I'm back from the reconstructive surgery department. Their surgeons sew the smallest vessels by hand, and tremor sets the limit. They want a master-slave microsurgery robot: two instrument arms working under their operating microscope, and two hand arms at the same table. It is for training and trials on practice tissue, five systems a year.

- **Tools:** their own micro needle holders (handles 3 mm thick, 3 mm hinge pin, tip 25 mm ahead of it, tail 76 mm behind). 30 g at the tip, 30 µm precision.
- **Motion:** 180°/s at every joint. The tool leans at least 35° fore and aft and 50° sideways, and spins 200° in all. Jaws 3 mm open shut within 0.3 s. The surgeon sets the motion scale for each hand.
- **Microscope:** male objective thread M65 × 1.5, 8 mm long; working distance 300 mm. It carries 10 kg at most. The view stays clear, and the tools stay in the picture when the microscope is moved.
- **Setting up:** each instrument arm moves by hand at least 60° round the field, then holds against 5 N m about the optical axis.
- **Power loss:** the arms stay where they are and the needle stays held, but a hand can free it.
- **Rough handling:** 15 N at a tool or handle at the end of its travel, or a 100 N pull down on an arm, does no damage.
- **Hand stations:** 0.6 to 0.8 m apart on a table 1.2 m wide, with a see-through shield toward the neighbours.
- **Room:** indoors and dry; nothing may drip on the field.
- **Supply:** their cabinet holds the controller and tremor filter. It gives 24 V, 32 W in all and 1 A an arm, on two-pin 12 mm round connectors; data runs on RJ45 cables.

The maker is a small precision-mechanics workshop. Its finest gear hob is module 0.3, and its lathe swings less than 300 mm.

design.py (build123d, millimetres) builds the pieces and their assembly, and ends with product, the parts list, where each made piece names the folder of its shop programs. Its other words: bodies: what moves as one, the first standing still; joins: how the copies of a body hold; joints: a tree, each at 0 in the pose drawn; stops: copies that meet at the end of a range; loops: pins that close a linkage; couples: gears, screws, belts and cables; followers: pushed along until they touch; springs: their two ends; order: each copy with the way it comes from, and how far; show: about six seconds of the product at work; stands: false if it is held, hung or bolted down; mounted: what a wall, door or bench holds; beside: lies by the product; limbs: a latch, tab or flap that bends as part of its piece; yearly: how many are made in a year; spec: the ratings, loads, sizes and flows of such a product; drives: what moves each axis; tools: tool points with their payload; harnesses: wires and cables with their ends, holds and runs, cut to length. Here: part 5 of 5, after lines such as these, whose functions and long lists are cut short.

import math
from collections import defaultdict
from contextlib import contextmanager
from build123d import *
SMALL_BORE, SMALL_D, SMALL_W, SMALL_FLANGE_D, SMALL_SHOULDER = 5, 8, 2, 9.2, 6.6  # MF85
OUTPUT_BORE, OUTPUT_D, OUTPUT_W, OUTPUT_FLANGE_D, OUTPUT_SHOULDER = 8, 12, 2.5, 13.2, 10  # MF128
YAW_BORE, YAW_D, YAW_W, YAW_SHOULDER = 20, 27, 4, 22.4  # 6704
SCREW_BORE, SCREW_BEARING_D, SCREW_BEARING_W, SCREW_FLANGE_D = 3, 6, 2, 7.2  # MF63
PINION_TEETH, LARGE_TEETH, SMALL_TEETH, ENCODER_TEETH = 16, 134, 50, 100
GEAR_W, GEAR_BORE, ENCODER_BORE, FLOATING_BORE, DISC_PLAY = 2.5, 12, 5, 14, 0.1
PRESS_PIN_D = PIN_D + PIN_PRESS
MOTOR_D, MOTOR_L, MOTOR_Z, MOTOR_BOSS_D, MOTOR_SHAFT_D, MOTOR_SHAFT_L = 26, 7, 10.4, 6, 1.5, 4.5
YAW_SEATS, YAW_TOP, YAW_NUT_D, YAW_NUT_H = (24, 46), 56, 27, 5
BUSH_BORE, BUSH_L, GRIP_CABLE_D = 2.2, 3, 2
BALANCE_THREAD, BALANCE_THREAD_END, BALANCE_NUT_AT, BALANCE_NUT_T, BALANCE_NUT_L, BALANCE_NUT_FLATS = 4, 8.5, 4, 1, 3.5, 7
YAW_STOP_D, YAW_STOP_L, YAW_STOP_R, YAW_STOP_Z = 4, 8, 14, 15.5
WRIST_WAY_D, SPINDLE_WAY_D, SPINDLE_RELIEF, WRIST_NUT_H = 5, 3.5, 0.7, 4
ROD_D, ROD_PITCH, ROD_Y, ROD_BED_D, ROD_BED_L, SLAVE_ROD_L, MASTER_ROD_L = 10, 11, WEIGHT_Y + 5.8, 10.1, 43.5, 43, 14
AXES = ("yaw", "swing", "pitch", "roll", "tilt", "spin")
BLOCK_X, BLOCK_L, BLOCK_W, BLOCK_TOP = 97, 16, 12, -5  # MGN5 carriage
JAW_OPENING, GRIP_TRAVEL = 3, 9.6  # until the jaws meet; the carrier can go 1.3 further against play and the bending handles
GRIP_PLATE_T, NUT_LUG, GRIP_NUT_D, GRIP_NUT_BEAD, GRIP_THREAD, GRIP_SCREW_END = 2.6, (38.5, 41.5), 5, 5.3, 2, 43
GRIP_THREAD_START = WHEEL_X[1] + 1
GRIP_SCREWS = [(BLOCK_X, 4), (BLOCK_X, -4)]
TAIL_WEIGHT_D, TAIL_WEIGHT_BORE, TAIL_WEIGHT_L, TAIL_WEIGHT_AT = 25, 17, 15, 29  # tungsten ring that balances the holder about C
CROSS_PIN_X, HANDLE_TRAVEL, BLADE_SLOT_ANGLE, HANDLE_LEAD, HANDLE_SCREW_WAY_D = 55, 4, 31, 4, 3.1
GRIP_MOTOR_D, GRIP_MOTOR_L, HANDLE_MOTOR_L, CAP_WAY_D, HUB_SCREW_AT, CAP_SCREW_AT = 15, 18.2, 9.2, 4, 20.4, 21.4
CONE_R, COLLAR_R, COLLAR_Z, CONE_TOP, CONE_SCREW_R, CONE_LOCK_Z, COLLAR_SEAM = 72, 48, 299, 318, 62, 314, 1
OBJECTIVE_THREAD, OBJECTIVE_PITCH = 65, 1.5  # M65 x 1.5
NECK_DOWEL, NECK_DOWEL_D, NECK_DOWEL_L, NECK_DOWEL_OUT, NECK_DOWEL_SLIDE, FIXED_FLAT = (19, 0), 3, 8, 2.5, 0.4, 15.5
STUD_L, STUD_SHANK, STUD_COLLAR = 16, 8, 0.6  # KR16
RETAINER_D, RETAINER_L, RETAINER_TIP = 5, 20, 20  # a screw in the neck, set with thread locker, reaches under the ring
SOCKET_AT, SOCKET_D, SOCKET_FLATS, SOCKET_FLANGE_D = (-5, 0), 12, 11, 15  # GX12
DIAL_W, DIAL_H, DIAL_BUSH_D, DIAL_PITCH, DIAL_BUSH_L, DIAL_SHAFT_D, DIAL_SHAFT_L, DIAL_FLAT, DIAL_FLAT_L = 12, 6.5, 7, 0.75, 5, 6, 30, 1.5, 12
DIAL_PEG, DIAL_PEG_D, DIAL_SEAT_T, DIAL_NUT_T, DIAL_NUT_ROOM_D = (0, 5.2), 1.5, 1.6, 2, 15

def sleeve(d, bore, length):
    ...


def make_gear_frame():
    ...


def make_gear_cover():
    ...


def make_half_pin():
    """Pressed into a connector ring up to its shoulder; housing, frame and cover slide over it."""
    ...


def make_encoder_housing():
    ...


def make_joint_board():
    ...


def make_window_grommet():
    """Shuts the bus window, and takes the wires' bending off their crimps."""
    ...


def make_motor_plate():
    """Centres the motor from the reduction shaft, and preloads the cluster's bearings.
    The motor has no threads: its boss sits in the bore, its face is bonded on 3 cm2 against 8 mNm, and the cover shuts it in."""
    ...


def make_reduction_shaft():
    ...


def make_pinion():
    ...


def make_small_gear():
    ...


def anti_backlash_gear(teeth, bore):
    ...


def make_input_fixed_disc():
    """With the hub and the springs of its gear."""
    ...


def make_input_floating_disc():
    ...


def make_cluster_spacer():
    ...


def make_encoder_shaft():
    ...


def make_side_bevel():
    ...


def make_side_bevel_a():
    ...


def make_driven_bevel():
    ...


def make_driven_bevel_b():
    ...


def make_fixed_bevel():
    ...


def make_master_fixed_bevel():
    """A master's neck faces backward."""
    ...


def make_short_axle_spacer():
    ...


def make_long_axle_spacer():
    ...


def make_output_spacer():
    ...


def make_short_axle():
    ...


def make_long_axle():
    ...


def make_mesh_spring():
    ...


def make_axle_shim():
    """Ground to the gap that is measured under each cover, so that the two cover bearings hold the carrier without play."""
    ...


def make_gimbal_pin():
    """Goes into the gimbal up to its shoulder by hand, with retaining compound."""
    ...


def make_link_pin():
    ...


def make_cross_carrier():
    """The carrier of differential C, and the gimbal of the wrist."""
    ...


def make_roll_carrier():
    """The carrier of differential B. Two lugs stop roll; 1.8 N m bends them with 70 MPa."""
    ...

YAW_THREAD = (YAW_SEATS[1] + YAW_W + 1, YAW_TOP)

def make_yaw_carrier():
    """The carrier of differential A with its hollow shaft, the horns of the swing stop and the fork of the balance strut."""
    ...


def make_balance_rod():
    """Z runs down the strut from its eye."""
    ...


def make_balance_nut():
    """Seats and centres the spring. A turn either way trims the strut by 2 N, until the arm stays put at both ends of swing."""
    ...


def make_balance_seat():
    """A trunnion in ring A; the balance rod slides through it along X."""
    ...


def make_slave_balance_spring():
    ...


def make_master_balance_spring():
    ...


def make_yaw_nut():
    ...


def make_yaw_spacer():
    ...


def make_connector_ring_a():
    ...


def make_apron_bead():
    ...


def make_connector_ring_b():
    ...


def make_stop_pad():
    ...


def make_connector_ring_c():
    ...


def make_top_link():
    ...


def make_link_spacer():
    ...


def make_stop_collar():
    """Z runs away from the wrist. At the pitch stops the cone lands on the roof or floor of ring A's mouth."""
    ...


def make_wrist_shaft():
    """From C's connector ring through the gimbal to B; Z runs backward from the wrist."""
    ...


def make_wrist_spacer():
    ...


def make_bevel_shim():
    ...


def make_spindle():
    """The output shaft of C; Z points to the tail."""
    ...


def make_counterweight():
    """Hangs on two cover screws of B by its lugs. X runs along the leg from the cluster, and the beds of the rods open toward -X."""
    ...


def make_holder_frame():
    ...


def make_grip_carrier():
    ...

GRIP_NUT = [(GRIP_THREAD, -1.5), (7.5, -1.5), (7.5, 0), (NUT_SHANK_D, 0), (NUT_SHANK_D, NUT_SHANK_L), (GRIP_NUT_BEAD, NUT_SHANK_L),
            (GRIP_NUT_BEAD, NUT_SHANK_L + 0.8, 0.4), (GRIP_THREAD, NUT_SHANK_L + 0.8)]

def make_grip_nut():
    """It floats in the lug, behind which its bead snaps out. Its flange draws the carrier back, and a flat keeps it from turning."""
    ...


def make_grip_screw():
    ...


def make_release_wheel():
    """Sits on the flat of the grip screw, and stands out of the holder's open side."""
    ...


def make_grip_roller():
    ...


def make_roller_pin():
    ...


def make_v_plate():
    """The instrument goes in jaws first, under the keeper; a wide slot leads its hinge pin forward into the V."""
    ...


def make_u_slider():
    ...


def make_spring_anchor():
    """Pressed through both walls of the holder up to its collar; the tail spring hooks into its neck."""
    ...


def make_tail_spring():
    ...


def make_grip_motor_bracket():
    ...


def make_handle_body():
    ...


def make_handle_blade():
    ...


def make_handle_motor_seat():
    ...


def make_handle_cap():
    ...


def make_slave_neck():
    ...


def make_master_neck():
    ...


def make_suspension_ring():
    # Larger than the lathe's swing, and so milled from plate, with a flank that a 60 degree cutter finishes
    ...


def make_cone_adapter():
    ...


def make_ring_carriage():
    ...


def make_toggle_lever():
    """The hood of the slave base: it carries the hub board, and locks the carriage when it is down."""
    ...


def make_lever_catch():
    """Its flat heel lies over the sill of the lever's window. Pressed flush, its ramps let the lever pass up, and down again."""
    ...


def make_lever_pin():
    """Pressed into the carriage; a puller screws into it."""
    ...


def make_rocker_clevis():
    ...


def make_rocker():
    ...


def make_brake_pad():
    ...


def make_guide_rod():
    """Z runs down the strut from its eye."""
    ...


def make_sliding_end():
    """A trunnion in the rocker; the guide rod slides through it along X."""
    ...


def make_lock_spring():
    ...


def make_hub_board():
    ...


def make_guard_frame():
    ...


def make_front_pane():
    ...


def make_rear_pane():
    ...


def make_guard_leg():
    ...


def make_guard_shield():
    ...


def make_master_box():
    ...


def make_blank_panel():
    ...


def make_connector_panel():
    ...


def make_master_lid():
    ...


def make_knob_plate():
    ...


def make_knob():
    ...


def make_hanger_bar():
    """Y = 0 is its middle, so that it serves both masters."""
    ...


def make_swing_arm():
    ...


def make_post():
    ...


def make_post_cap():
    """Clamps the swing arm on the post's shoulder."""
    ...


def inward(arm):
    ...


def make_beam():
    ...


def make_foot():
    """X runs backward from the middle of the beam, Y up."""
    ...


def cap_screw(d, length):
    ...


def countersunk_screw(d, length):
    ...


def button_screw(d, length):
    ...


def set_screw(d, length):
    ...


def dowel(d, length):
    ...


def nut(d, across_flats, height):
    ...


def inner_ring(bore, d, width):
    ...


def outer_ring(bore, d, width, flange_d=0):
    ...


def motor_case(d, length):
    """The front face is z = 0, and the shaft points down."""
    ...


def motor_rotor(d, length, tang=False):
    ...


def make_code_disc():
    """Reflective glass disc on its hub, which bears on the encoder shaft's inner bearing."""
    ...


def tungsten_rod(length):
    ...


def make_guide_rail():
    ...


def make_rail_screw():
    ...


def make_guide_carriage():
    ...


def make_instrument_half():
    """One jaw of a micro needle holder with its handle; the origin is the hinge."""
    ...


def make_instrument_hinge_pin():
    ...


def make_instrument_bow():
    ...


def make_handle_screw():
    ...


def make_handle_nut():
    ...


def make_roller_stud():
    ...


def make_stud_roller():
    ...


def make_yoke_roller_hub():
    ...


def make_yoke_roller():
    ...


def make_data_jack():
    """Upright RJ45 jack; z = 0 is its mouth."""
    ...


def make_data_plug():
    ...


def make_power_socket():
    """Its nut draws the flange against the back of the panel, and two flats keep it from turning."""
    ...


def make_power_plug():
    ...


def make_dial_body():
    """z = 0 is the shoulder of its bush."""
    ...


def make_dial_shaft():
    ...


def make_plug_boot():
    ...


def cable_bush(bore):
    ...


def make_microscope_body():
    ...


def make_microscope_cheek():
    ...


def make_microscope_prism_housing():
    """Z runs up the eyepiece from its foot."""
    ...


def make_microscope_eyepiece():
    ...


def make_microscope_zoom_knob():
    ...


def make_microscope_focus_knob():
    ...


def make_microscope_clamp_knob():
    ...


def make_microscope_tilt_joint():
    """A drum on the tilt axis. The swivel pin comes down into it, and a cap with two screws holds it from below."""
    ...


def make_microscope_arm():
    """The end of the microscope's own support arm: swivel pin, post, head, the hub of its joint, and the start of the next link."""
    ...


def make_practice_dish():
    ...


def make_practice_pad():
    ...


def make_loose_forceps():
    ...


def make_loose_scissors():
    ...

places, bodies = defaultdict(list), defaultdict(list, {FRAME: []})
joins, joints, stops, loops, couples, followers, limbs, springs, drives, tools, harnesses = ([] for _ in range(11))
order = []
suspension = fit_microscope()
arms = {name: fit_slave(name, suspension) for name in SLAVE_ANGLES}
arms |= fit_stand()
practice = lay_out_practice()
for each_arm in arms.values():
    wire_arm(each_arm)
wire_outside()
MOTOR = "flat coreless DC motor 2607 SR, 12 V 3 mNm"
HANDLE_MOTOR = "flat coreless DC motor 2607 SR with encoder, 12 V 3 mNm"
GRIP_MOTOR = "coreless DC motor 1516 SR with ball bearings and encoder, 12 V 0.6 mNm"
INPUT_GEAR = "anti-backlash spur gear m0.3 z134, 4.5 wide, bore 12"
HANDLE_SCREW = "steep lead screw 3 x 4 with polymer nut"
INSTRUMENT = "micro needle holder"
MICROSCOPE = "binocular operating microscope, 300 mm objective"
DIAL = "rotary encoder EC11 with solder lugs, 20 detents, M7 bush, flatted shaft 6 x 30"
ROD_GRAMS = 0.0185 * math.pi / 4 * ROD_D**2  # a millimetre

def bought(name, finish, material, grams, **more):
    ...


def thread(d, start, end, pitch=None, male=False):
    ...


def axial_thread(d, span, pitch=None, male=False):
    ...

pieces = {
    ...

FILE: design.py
    "Adjusting nut": {"bought": "ISO4032 M3"},
    "Small bearing inner ring": bought("flanged ball bearing SMF85 5x8x2", "steel", "stainless steel", 0.12),
    "Small bearing outer ring": bought("flanged ball bearing SMF85 5x8x2", "steel", "stainless steel", 0.18),
    "Output bearing inner ring": bought("flanged ball bearing SMF128 8x12x2.5", "steel", "stainless steel", 0.35),
    "Output bearing outer ring": bought("flanged ball bearing SMF128 8x12x2.5", "steel", "stainless steel", 0.5),
    "Yaw bearing inner ring": bought("ball bearing S6704 20x27x4", "steel", "stainless steel", 2.7),
    "Yaw bearing outer ring": bought("ball bearing S6704 20x27x4", "steel", "stainless steel", 3.2),
    "Screw bearing inner ring": bought("flanged ball bearing SMF63 3x6x2", "steel", "stainless steel", 0.1),
    "Screw bearing outer ring": bought("flanged ball bearing SMF63 3x6x2", "steel", "stainless steel", 0.16),
    "Motor case": bought(MOTOR, "black plastic", "steel", 13),
    "Motor rotor": bought(MOTOR, "copper", "steel", 3),
    "Handle motor case": bought(HANDLE_MOTOR, "black plastic", "steel", 15.6),
    "Handle motor rotor": bought(HANDLE_MOTOR, "copper", "steel", 3),
    "Grip motor case": bought(GRIP_MOTOR, "steel", "steel", 12),
    "Grip motor rotor": bought(GRIP_MOTOR, "copper", "steel", 2),
    "Pinion": bought("stock spur gear m0.3 z16 for a 1.5 shaft, acetal", "white plastic", "acetal (POM)", 0.1),
    "Large gear": bought("anti-backlash spur gear m0.3 z134, 2.5 wide, bore 12", "aluminium", "aluminium 7075-T6", 7.6),
    "Encoder gear": bought("anti-backlash spur gear m0.3 z100, 2.5 wide, bore 5", "aluminium", "aluminium 7075-T6", 4.6),
    "Input fixed disc": bought(INPUT_GEAR, "aluminium", "aluminium 7075-T6", 7.2),
    "Input floating disc": bought(INPUT_GEAR, "aluminium", "aluminium 7075-T6", 6.6),
    "Code disc": bought("reflective code disc of the absolute optical encoder iC-PZ2656, 26 mm", "chrome", "glass", 1),
    "Short tungsten rod": bought(f"ground tungsten heavy-alloy rod {ROD_D} x {MASTER_ROD_L}", "steel", "tungsten", round(ROD_GRAMS * MASTER_ROD_L, 1)),
    "Long tungsten rod": bought(f"ground tungsten heavy-alloy rod {ROD_D} x {SLAVE_ROD_L}", "steel", "tungsten", round(ROD_GRAMS * SLAVE_ROD_L, 1)),
    "Tail weight": bought("tungsten heavy-alloy balance ring 25 x 17 x 15", "steel", "tungsten", 73),
    "Brake pad": bought("push-in polyurethane bumper 5 x 3, 90 Shore A", "black rubber", "TPU", 0.1),
    "Guide rail": bought("miniature ball guide MGN5", "steel", "stainless steel", 4),
    "Rail screw": bought("precision pan head screw M2 x 6, JCIS 10-70", "stainless steel", "stainless steel", 0.2, threads=[thread(2, (0, 0, 0), (0, 0, -6), male=True)]),
    "Guide carriage": bought("miniature ball guide MGN5", "steel", "stainless steel", 4, threads=[thread(2, (x, y, BLOCK_TOP), (x, y, BLOCK_TOP - 2.2)) for x, y in GRIP_SCREWS]),
    "Instrument jaw": bought(INSTRUMENT, "stainless steel", "stainless steel", 3),
    "Instrument hinge pin": bought(INSTRUMENT, "stainless steel", "stainless steel", 0.4),
    "Instrument bow": bought(INSTRUMENT, "stainless steel", "stainless spring steel 301", 0.3, flexible=True),
    "Handle screw": bought(HANDLE_SCREW, "blackened steel", "stainless steel", 4),
    "Handle nut": bought(HANDLE_SCREW, "black plastic", "acetal (POM)", 0.6),
    "Roller stud": bought("stud track roller KR16", "steel", "steel", 8, threads=[thread(6, (0, 0, STUD_SHANK), (0, 0, STUD_L), male=True)]),
    "Stud roller": bought("stud track roller KR16", "steel", "steel", 11),
    "Yoke roller hub": bought("yoke track roller NATR5", "steel", "steel", 4),
    "Yoke roller": bought("yoke track roller NATR5", "steel", "steel", 10),
    "Dial body": bought(DIAL, "steel", "zinc", 3, threads=axial_thread(DIAL_BUSH_D, (0, DIAL_BUSH_L), DIAL_PITCH, male=True)),
    "Dial shaft": bought(DIAL, "aluminium", "aluminium", 2.7),
    "Dial nut": bought("EC11 panel nut M7 x 0.75", "steel", "steel", 0.7, threads=axial_thread(DIAL_BUSH_D, (0, DIAL_NUT_T), DIAL_PITCH)),
    "Data jack": bought("RJ45 jack, upright", "black plastic", "PBT-GF30", 4),
    "Data plug": bought("RJ45 plug with blue boot", "#2f63d0 plastic", "PC", 5),
    "Controller plug": bought("RJ45 plug with grey boot", "light grey plastic", "PC", 5),
    "Power socket": bought("GX12 2-pin panel socket with board pins, 5 A", "chrome", "brass", 6, threads=[thread(SOCKET_D, (0, 0, -3), (0, 0, 7), 1, male=True)]),
    "Socket nut": bought("GX12 panel nut", "chrome", "brass", 1, threads=[thread(SOCKET_D, (0, 0, 0), (0, 0, 2.5), 1)]),
    "Power plug": bought("GX12 2-pin cable plug, 5 A", "chrome", "brass", 10, threads=[thread(SOCKET_D, (0, 0, 3), (0, 0, 7), 1)]),
    "Plug boot": bought("GX12 2-pin cable plug, 5 A", "black rubber", "PVC", 1),
    "Apron bead": bought("round EPDM edge trim 7 mm for 3 mm sheet, 14 long", "black rubber", "rubber EPDM", 0.4),
    "Cable bush": bought("slit silicone cable bush 7 x 2.2", "black rubber", "silicone", 0.1),
    "Grip cable bush": bought("slit silicone cable bush 7 x 1.9", "black rubber", "silicone", 0.1),
    "Microscope arm": bought(MICROSCOPE, "#e8e6e0 paint", "aluminium", 900),
    "Microscope body": bought(MICROSCOPE, "#e8e6e0 paint", "aluminium", 2300, threads=[thread(OBJECTIVE_THREAD, (0, 0, CONE_TOP - 8), (0, 0, CONE_TOP), OBJECTIVE_PITCH, male=True)]),
    "Microscope tilt joint": bought(MICROSCOPE, "black paint", "aluminium", 200),
    "Microscope clamp knob": bought(MICROSCOPE, "black plastic", "aluminium", 5),
    "Microscope cheek": bought(MICROSCOPE, "black paint", "aluminium", 40),
    "Microscope prism housing": bought(MICROSCOPE, "#e8e6e0 paint", "aluminium", 200),
    "Microscope eyepiece": bought(MICROSCOPE, "black paint", "aluminium", 130),
    "Microscope zoom knob": bought(MICROSCOPE, "aluminium", "aluminium", 40),
    "Microscope focus knob": bought(MICROSCOPE, "black plastic", "aluminium", 140),
    "Practice dish": bought("suture practice dish", "black plastic", "acetal (POM)", 120, prop=True),
    "Practice pad": bought("suture practice pad", "#5b8fe8 plastic", "silicone", 50, prop=True),
    "Loose forceps": bought("micro forceps", "stainless steel", "stainless steel", 12, prop=True),
    "Loose scissors": bought("micro scissors", "stainless steel", "stainless steel", 14, prop=True),
}
pieces["Yaw carrier"]["threads"] = axial_thread(YAW_BORE, YAW_THREAD, 1, male=True)

pieces["Balance rod"]["threads"] = axial_thread(BALANCE_THREAD, (BALANCE_NUT_AT, BALANCE_THREAD_END), male=True)
pieces["Balance nut"]["threads"] = axial_thread(BALANCE_THREAD, (0, BALANCE_NUT_L))
pieces["Yaw nut"]["threads"] = axial_thread(YAW_BORE, (0, YAW_NUT_H), 1)
pieces["Grip screw"]["threads"] = axial_thread(GRIP_THREAD, (GRIP_THREAD_START, GRIP_SCREW_END), male=True)
pieces["Grip nut"]["threads"] = axial_thread(GRIP_THREAD, (GRIP_NUT[0][1], GRIP_NUT[-1][1]))


def stitch(seconds, grip, spin, masters=(0,) * 5, slaves=(0,) * 5):
    """One move of a stitch. Masters and slaves: yaw, swing, pitch, roll and tilt of the left arm, which the right one mirrors."""
    move = {}
    for name, arm in arms.items():
        angles = (*(slaves if arm.slave else masters), spin)
        move |= {f"{name} {axis}": angle * (inward(name) if axis in ("yaw", "roll", "spin") else 1) for axis, angle in zip(AXES, angles)}
        move[arm.grip] = grip * (GRIP_TRAVEL if arm.slave else HANDLE_TRAVEL)
    return {"move": move, "seconds": seconds}


def copies(piece, shape):
    return [place * shape for place in places[piece]]


if __name__ == "__main__":
    assembly = Compound(children=[
        *copies("Gear frame", make_gear_frame()),  # Gear frame
        *copies("Gear cover", make_gear_cover()),  # Gear cover
        *copies("Encoder housing", make_encoder_housing()),  # Encoder housing
        *copies("Motor plate", make_motor_plate()),  # Motor plate
        *copies("Cross carrier", make_cross_carrier()),  # Cross carrier
        *copies("Roll carrier", make_roll_carrier()),  # Roll carrier
        *copies("Connector ring A", make_connector_ring_a()),  # Connector ring A
        *copies("Connector ring B", make_connector_ring_b()),  # Connector ring B
        *copies("Connector ring C", make_connector_ring_c()),  # Connector ring C
        *copies("Top link", make_top_link()),  # Top link
        *copies("Yaw carrier", make_yaw_carrier()),  # Yaw carrier
        *copies("Holder frame", make_holder_frame()),  # Holder frame
        *copies("Grip carrier", make_grip_carrier()),  # Grip carrier
        *copies("Release wheel", make_release_wheel()),  # Release wheel
        *copies("Grip motor bracket", make_grip_motor_bracket()),  # Grip motor bracket
        *copies("Handle body", make_handle_body()),  # Handle body
        *copies("Handle blade", make_handle_blade()),  # Handle blade
        *copies("Handle motor seat", make_handle_motor_seat()),  # Handle motor seat
        *copies("Handle cap", make_handle_cap()),  # Handle cap
        *copies("Slave neck", make_slave_neck()),  # Slave neck
        *copies("Master neck", make_master_neck()),  # Master neck
        *copies("Ring carriage", make_ring_carriage()),  # Ring carriage
        *copies("Toggle lever", make_toggle_lever()),  # Toggle lever
        *copies("Lever catch", make_lever_catch()),  # Lever catch
        *copies("Rocker clevis", make_rocker_clevis()),  # Rocker clevis
        *copies("Rocker", make_rocker()),  # Rocker
        *copies("Guard frame", make_guard_frame()),  # Guard frame
        *copies("Guard leg", make_guard_leg()),  # Guard leg
        *copies("Master box", make_master_box()),  # Master box
        *copies("Blank panel", make_blank_panel()),  # Blank panel
        *copies("Connector panel", make_connector_panel()),  # Connector panel
        *copies("Master lid", make_master_lid()),  # Master lid
        *copies("Knob plate", make_knob_plate()),  # Knob plate
        *copies("Knob", make_knob()),  # Knob
        *copies("Swing arm", make_swing_arm()),  # Swing arm
        *copies("Beam", make_beam()),  # Beam
        *copies("Foot", make_foot()),  # Foot
        *copies("Suspension ring", make_suspension_ring()),  # Suspension ring
        *copies("Cone adapter", make_cone_adapter()),  # Cone adapter
        *copies("Post", make_post()),  # Post
        *copies("Post cap", make_post_cap()),  # Post cap
        *copies("Hanger bar", make_hanger_bar()),  # Hanger bar
        *copies("Reduction shaft", make_reduction_shaft()),  # Reduction shaft
        *copies("Cluster spacer", make_cluster_spacer()),  # Cluster spacer
        *copies("Encoder shaft", make_encoder_shaft()),  # Encoder shaft
        *copies("Short axle", make_short_axle()),  # Short axle
        *copies("Long axle", make_long_axle()),  # Long axle
        *copies("Short axle spacer", make_short_axle_spacer()),  # Short axle spacer
        *copies("Long axle spacer", make_long_axle_spacer()),  # Long axle spacer
        *copies("Output spacer", make_output_spacer()),  # Output spacer
        *copies("Yaw nut", make_yaw_nut()),  # Yaw nut
        *copies("Yaw spacer", make_yaw_spacer()),  # Yaw spacer
        *copies("Link spacer", make_link_spacer()),  # Link spacer
        *copies("Wrist shaft", make_wrist_shaft()),  # Wrist shaft
        *copies("Wrist spacer", make_wrist_spacer()),  # Wrist spacer
        *copies("Bevel shim", make_bevel_shim()),  # Bevel shim
        *copies("Spindle", make_spindle()),  # Spindle
        *copies("Counterweight", make_counterweight()),  # Counterweight
        *copies("Grip screw", make_grip_screw()),  # Grip screw
        *copies("Roller pin", make_roller_pin()),  # Roller pin
        *copies("V-plate", make_v_plate()),  # V-plate
        *copies("U-slider", make_u_slider()),  # U-slider
        *copies("Guide rod", make_guide_rod()),  # Guide rod
        *copies("Sliding end", make_sliding_end()),  # Sliding end
        *copies("Axle shim", make_axle_shim()),  # Axle shim
        *copies("Gimbal pin", make_gimbal_pin()),  # Gimbal pin
        *copies("Link pin", make_link_pin()),  # Link pin
        *copies("Lever pin", make_lever_pin()),  # Lever pin
        *copies("Half pin", make_half_pin()),  # Half pin
        *copies("Spring anchor", make_spring_anchor()),  # Spring anchor
        *copies("Balance rod", make_balance_rod()),  # Balance rod
        *copies("Balance nut", make_balance_nut()),  # Balance nut
        *copies("Balance seat", make_balance_seat()),  # Balance seat
        *copies("Grip nut", make_grip_nut()),  # Grip nut
        *copies("Grip roller", make_grip_roller()),  # Grip roller
        *copies("Brake pad", make_brake_pad()),  # Brake pad
        *copies("Tail spring", make_tail_spring()),  # Tail spring
        *copies("Lock spring", make_lock_spring()),  # Lock spring
        *copies("Mesh spring", make_mesh_spring()),  # Mesh spring
        *copies("Slave balance spring", make_slave_balance_spring()),  # Slave balance spring
        *copies("Master balance spring", make_master_balance_spring()),  # Master balance spring
        *copies("Front pane", make_front_pane()),  # Front pane
        *copies("Rear pane", make_rear_pane()),  # Rear pane
        *copies("Guard shield", make_guard_shield()),  # Guard shield
        *copies("Window grommet", make_window_grommet()),  # Window grommet
        *copies("Stop pad", make_stop_pad()),  # Stop pad
        *copies("Stop collar", make_stop_collar()),  # Stop collar
        *copies("Joint board", make_joint_board()),  # Joint board
        *copies("Hub board", make_hub_board()),  # Hub board
        *copies("Screw M2x5", cap_screw(2, 5)),  # Screw M2x5
        *copies("Screw M2x10", cap_screw(2, 10)),  # Screw M2x10
        *copies("Screw M2x12", cap_screw(2, 12)),  # Screw M2x12
        *copies("Screw M2.5x6", cap_screw(2.5, 6)),  # Screw M2.5x6
        *copies("Screw M2.5x20", cap_screw(2.5, 20)),  # Screw M2.5x20
        *copies("Screw M3x10", cap_screw(3, 10)),  # Screw M3x10
        *copies("Screw M3x12", cap_screw(3, 12)),  # Screw M3x12
        *copies("Screw M4x10", cap_screw(4, 10)),  # Screw M4x10
        *copies("Screw M4x20", cap_screw(4, 20)),  # Screw M4x20
        *copies("Screw M6x20", cap_screw(6, 20)),  # Screw M6x20
        *copies("Screw M8x25", cap_screw(8, 25)),  # Screw M8x25
        *copies("Flat screw M2x4", countersunk_screw(2, 4)),  # Flat screw M2x4
        *copies("Flat screw M2x12", countersunk_screw(2, 12)),  # Flat screw M2x12
        *copies("Flat screw M2.5x6", countersunk_screw(2.5, 6)),  # Flat screw M2.5x6
        *copies("Flat screw M2.5x8", countersunk_screw(2.5, 8)),  # Flat screw M2.5x8
        *copies("Flat screw M2.5x12", countersunk_screw(2.5, 12)),  # Flat screw M2.5x12
        *copies("Flat screw M6x20", countersunk_screw(6, 20)),  # Flat screw M6x20
        *copies("Button screw M2.5x6", button_screw(2.5, 6)),  # Button screw M2.5x6
        *copies("Set screw M2x2", set_screw(2, 2)),  # Set screw M2x2
        *copies("Set screw M2.5x3", set_screw(2.5, 3)),  # Set screw M2.5x3
        *copies("Set screw M2.5x4", set_screw(2.5, 4)),  # Set screw M2.5x4
        *copies("Set screw M3x6", set_screw(3, 6)),  # Set screw M3x6
        *copies("Set screw M4x10", set_screw(4, 10)),  # Set screw M4x10
        *copies("Retaining screw", set_screw(RETAINER_D, RETAINER_L)),  # Retaining screw
        *copies("Dial body", make_dial_body()),  # Dial body
        *copies("Dial shaft", make_dial_shaft()),  # Dial shaft
        *copies("Dial nut", nut(DIAL_BUSH_D, 10, DIAL_NUT_T)),  # Dial nut
        *copies("Pin 2x8", dowel(PRESS_PIN_D, 8)),  # Pin 2x8
        *copies("Pin 2x10", dowel(PRESS_PIN_D, 10)),  # Pin 2x10
        *copies("Pin 2x14", dowel(PRESS_PIN_D, 14)),  # Pin 2x14
        *copies("Pin 2x16", dowel(PRESS_PIN_D, 16)),  # Pin 2x16
        *copies("Pin 3x8", dowel(NECK_DOWEL_D, NECK_DOWEL_L)),  # Pin 3x8
        *copies("Pin 3x26", dowel(3, 26)),  # Pin 3x26
        *copies("Pin 4x8", dowel(YAW_STOP_D, YAW_STOP_L)),  # Pin 4x8
        *copies("Pin 4x50", dowel(4, 50)),  # Pin 4x50
        *copies("Pin 5x36", dowel(5, 36)),  # Pin 5x36
        *copies("Wrist nut", nut(8, 13, WRIST_NUT_H)),  # Wrist nut
        *copies("Adjusting nut", nut(3, 5.5, 2.4)),  # Adjusting nut
        *copies("Small bearing inner ring", inner_ring(SMALL_BORE, SMALL_D, SMALL_W)),  # Small bearing inner ring
        *copies("Small bearing outer ring", outer_ring(SMALL_BORE, SMALL_D, SMALL_W, SMALL_FLANGE_D)),  # Small bearing outer ring
        *copies("Output bearing inner ring", inner_ring(OUTPUT_BORE, OUTPUT_D, OUTPUT_W)),  # Output bearing inner ring
        *copies("Output bearing outer ring", outer_ring(OUTPUT_BORE, OUTPUT_D, OUTPUT_W, OUTPUT_FLANGE_D)),  # Output bearing outer ring
        *copies("Yaw bearing inner ring", inner_ring(YAW_BORE, YAW_D, YAW_W)),  # Yaw bearing inner ring
        *copies("Yaw bearing outer ring", outer_ring(YAW_BORE, YAW_D, YAW_W)),  # Yaw bearing outer ring
        *copies("Screw bearing inner ring", inner_ring(SCREW_BORE, SCREW_BEARING_D, SCREW_BEARING_W)),  # Screw bearing inner ring
        *copies("Screw bearing outer ring", outer_ring(SCREW_BORE, SCREW_BEARING_D, SCREW_BEARING_W, SCREW_FLANGE_D)),  # Screw bearing outer ring
        *copies("Motor case", motor_case(MOTOR_D, MOTOR_L)),  # Motor case
        *copies("Motor rotor", motor_rotor(MOTOR_D, MOTOR_L)),  # Motor rotor
        *copies("Handle motor case", motor_case(MOTOR_D, HANDLE_MOTOR_L)),  # Handle motor case
        *copies("Handle motor rotor", motor_rotor(MOTOR_D, HANDLE_MOTOR_L, tang=True)),  # Handle motor rotor
        *copies("Grip motor case", motor_case(GRIP_MOTOR_D, GRIP_MOTOR_L)),  # Grip motor case
        *copies("Grip motor rotor", motor_rotor(GRIP_MOTOR_D, GRIP_MOTOR_L, tang=True)),  # Grip motor rotor
        *copies("Pinion", make_pinion()),  # Pinion
        *copies("Small gear", make_small_gear()),  # Small gear
        *copies("Large gear", anti_backlash_gear(LARGE_TEETH, GEAR_BORE)),  # Large gear
        *copies("Input floating disc", make_input_floating_disc()),  # Input floating disc
        *copies("Input fixed disc", make_input_fixed_disc()),  # Input fixed disc
        *copies("Encoder gear", anti_backlash_gear(ENCODER_TEETH, ENCODER_BORE)),  # Encoder gear
        *copies("Side bevel", make_side_bevel()),  # Side bevel
        *copies("Side bevel A", make_side_bevel_a()),  # Side bevel A
        *copies("Driven bevel", make_driven_bevel()),  # Driven bevel
        *copies("Driven bevel B", make_driven_bevel_b()),  # Driven bevel B
        *copies("Fixed bevel", make_fixed_bevel()),  # Fixed bevel
        *copies("Master fixed bevel", make_master_fixed_bevel()),  # Master fixed bevel
        *copies("Code disc", make_code_disc()),  # Code disc
        *copies("Short tungsten rod", tungsten_rod(MASTER_ROD_L)),  # Short tungsten rod
        *copies("Long tungsten rod", tungsten_rod(SLAVE_ROD_L)),  # Long tungsten rod
        *copies("Tail weight", sleeve(TAIL_WEIGHT_D, TAIL_WEIGHT_BORE, TAIL_WEIGHT_L)),  # Tail weight
        *copies("Guide rail", make_guide_rail()),  # Guide rail
        *copies("Rail screw", make_rail_screw()),  # Rail screw
        *copies("Guide carriage", make_guide_carriage()),  # Guide carriage
        *copies("Instrument jaw", make_instrument_half()),  # Instrument jaw
        *copies("Instrument hinge pin", make_instrument_hinge_pin()),  # Instrument hinge pin
        *copies("Instrument bow", make_instrument_bow()),  # Instrument bow
        *copies("Handle screw", make_handle_screw()),  # Handle screw
        *copies("Handle nut", make_handle_nut()),  # Handle nut
        *copies("Roller stud", make_roller_stud()),  # Roller stud
        *copies("Stud roller", make_stud_roller()),  # Stud roller
        *copies("Yoke roller hub", make_yoke_roller_hub()),  # Yoke roller hub
        *copies("Yoke roller", make_yoke_roller()),  # Yoke roller
        *copies("Data jack", make_data_jack()),  # Data jack
        *copies("Data plug", make_data_plug()),  # Data plug
        *copies("Controller plug", make_data_plug()),  # Controller plug
        *copies("Power socket", make_power_socket()),  # Power socket
        *copies("Socket nut", nut(SOCKET_D, 15, 2.5)),  # Socket nut
        *copies("Power plug", make_power_plug()),  # Power plug
        *copies("Plug boot", make_plug_boot()),  # Plug boot
        *copies("Cable bush", cable_bush(BUSH_BORE)),  # Cable bush
        *copies("Grip cable bush", cable_bush(GRIP_CABLE_D - 0.1)),  # Grip cable bush
        *copies("Apron bead", make_apron_bead()),  # Apron bead
        *copies("Microscope arm", make_microscope_arm()),  # Microscope arm
        *copies("Microscope body", make_microscope_body()),  # Microscope body
        *copies("Microscope tilt joint", make_microscope_tilt_joint()),  # Microscope tilt joint
        *copies("Microscope clamp knob", make_microscope_clamp_knob()),  # Microscope clamp knob
        *copies("Microscope cheek", make_microscope_cheek()),  # Microscope cheek
        *copies("Microscope prism housing", make_microscope_prism_housing()),  # Microscope prism housing
        *copies("Microscope eyepiece", make_microscope_eyepiece()),  # Microscope eyepiece
        *copies("Microscope zoom knob", make_microscope_zoom_knob()),  # Microscope zoom knob
        *copies("Microscope focus knob", make_microscope_focus_knob()),  # Microscope focus knob
        *copies("Practice dish", make_practice_dish()),  # Practice dish
        *copies("Practice pad", make_practice_pad()),  # Practice pad
        *copies("Loose forceps", make_loose_forceps()),  # Loose forceps
        *copies("Loose scissors", make_loose_scissors()),  # Loose scissors
    ])

product = {
    "name": "Master-slave microsurgery robot with microscope",
    "yearly": 5,
    "pieces": pieces,
    "bodies": bodies,
    "joins": joins,
    "joints": joints,
    "stops": stops,
    "loops": loops,
    "couples": couples,
    "followers": followers,
    "limbs": limbs,
    "springs": springs,
    "drives": drives,
    "tools": tools,
    "harnesses": harnesses,
    "order": order,
    "show": [
        stitch(1.2, grip=0, spin=-70, masters=(6, 4, -22, 12, 5), slaves=(4, 2, -13, 2, 17)),
        stitch(1.2, grip=1, spin=-70),
        stitch(1.4, grip=1, spin=70),
        stitch(1.4, grip=1, spin=20, masters=(22, 10, -28, 24, 5), slaves=(16, -4, -13, 12, 22)),
        stitch(1.2, grip=0, spin=0),
    ],
    "stands": False,
    "mounted": ["Microscope arm-1", "Beam-1"],  # the microscope hangs on its floor stand; the beam only stands on the table
    "beside": practice,
    "spec": {"grams": 23000, "volts": 24, "watts": 32},
}
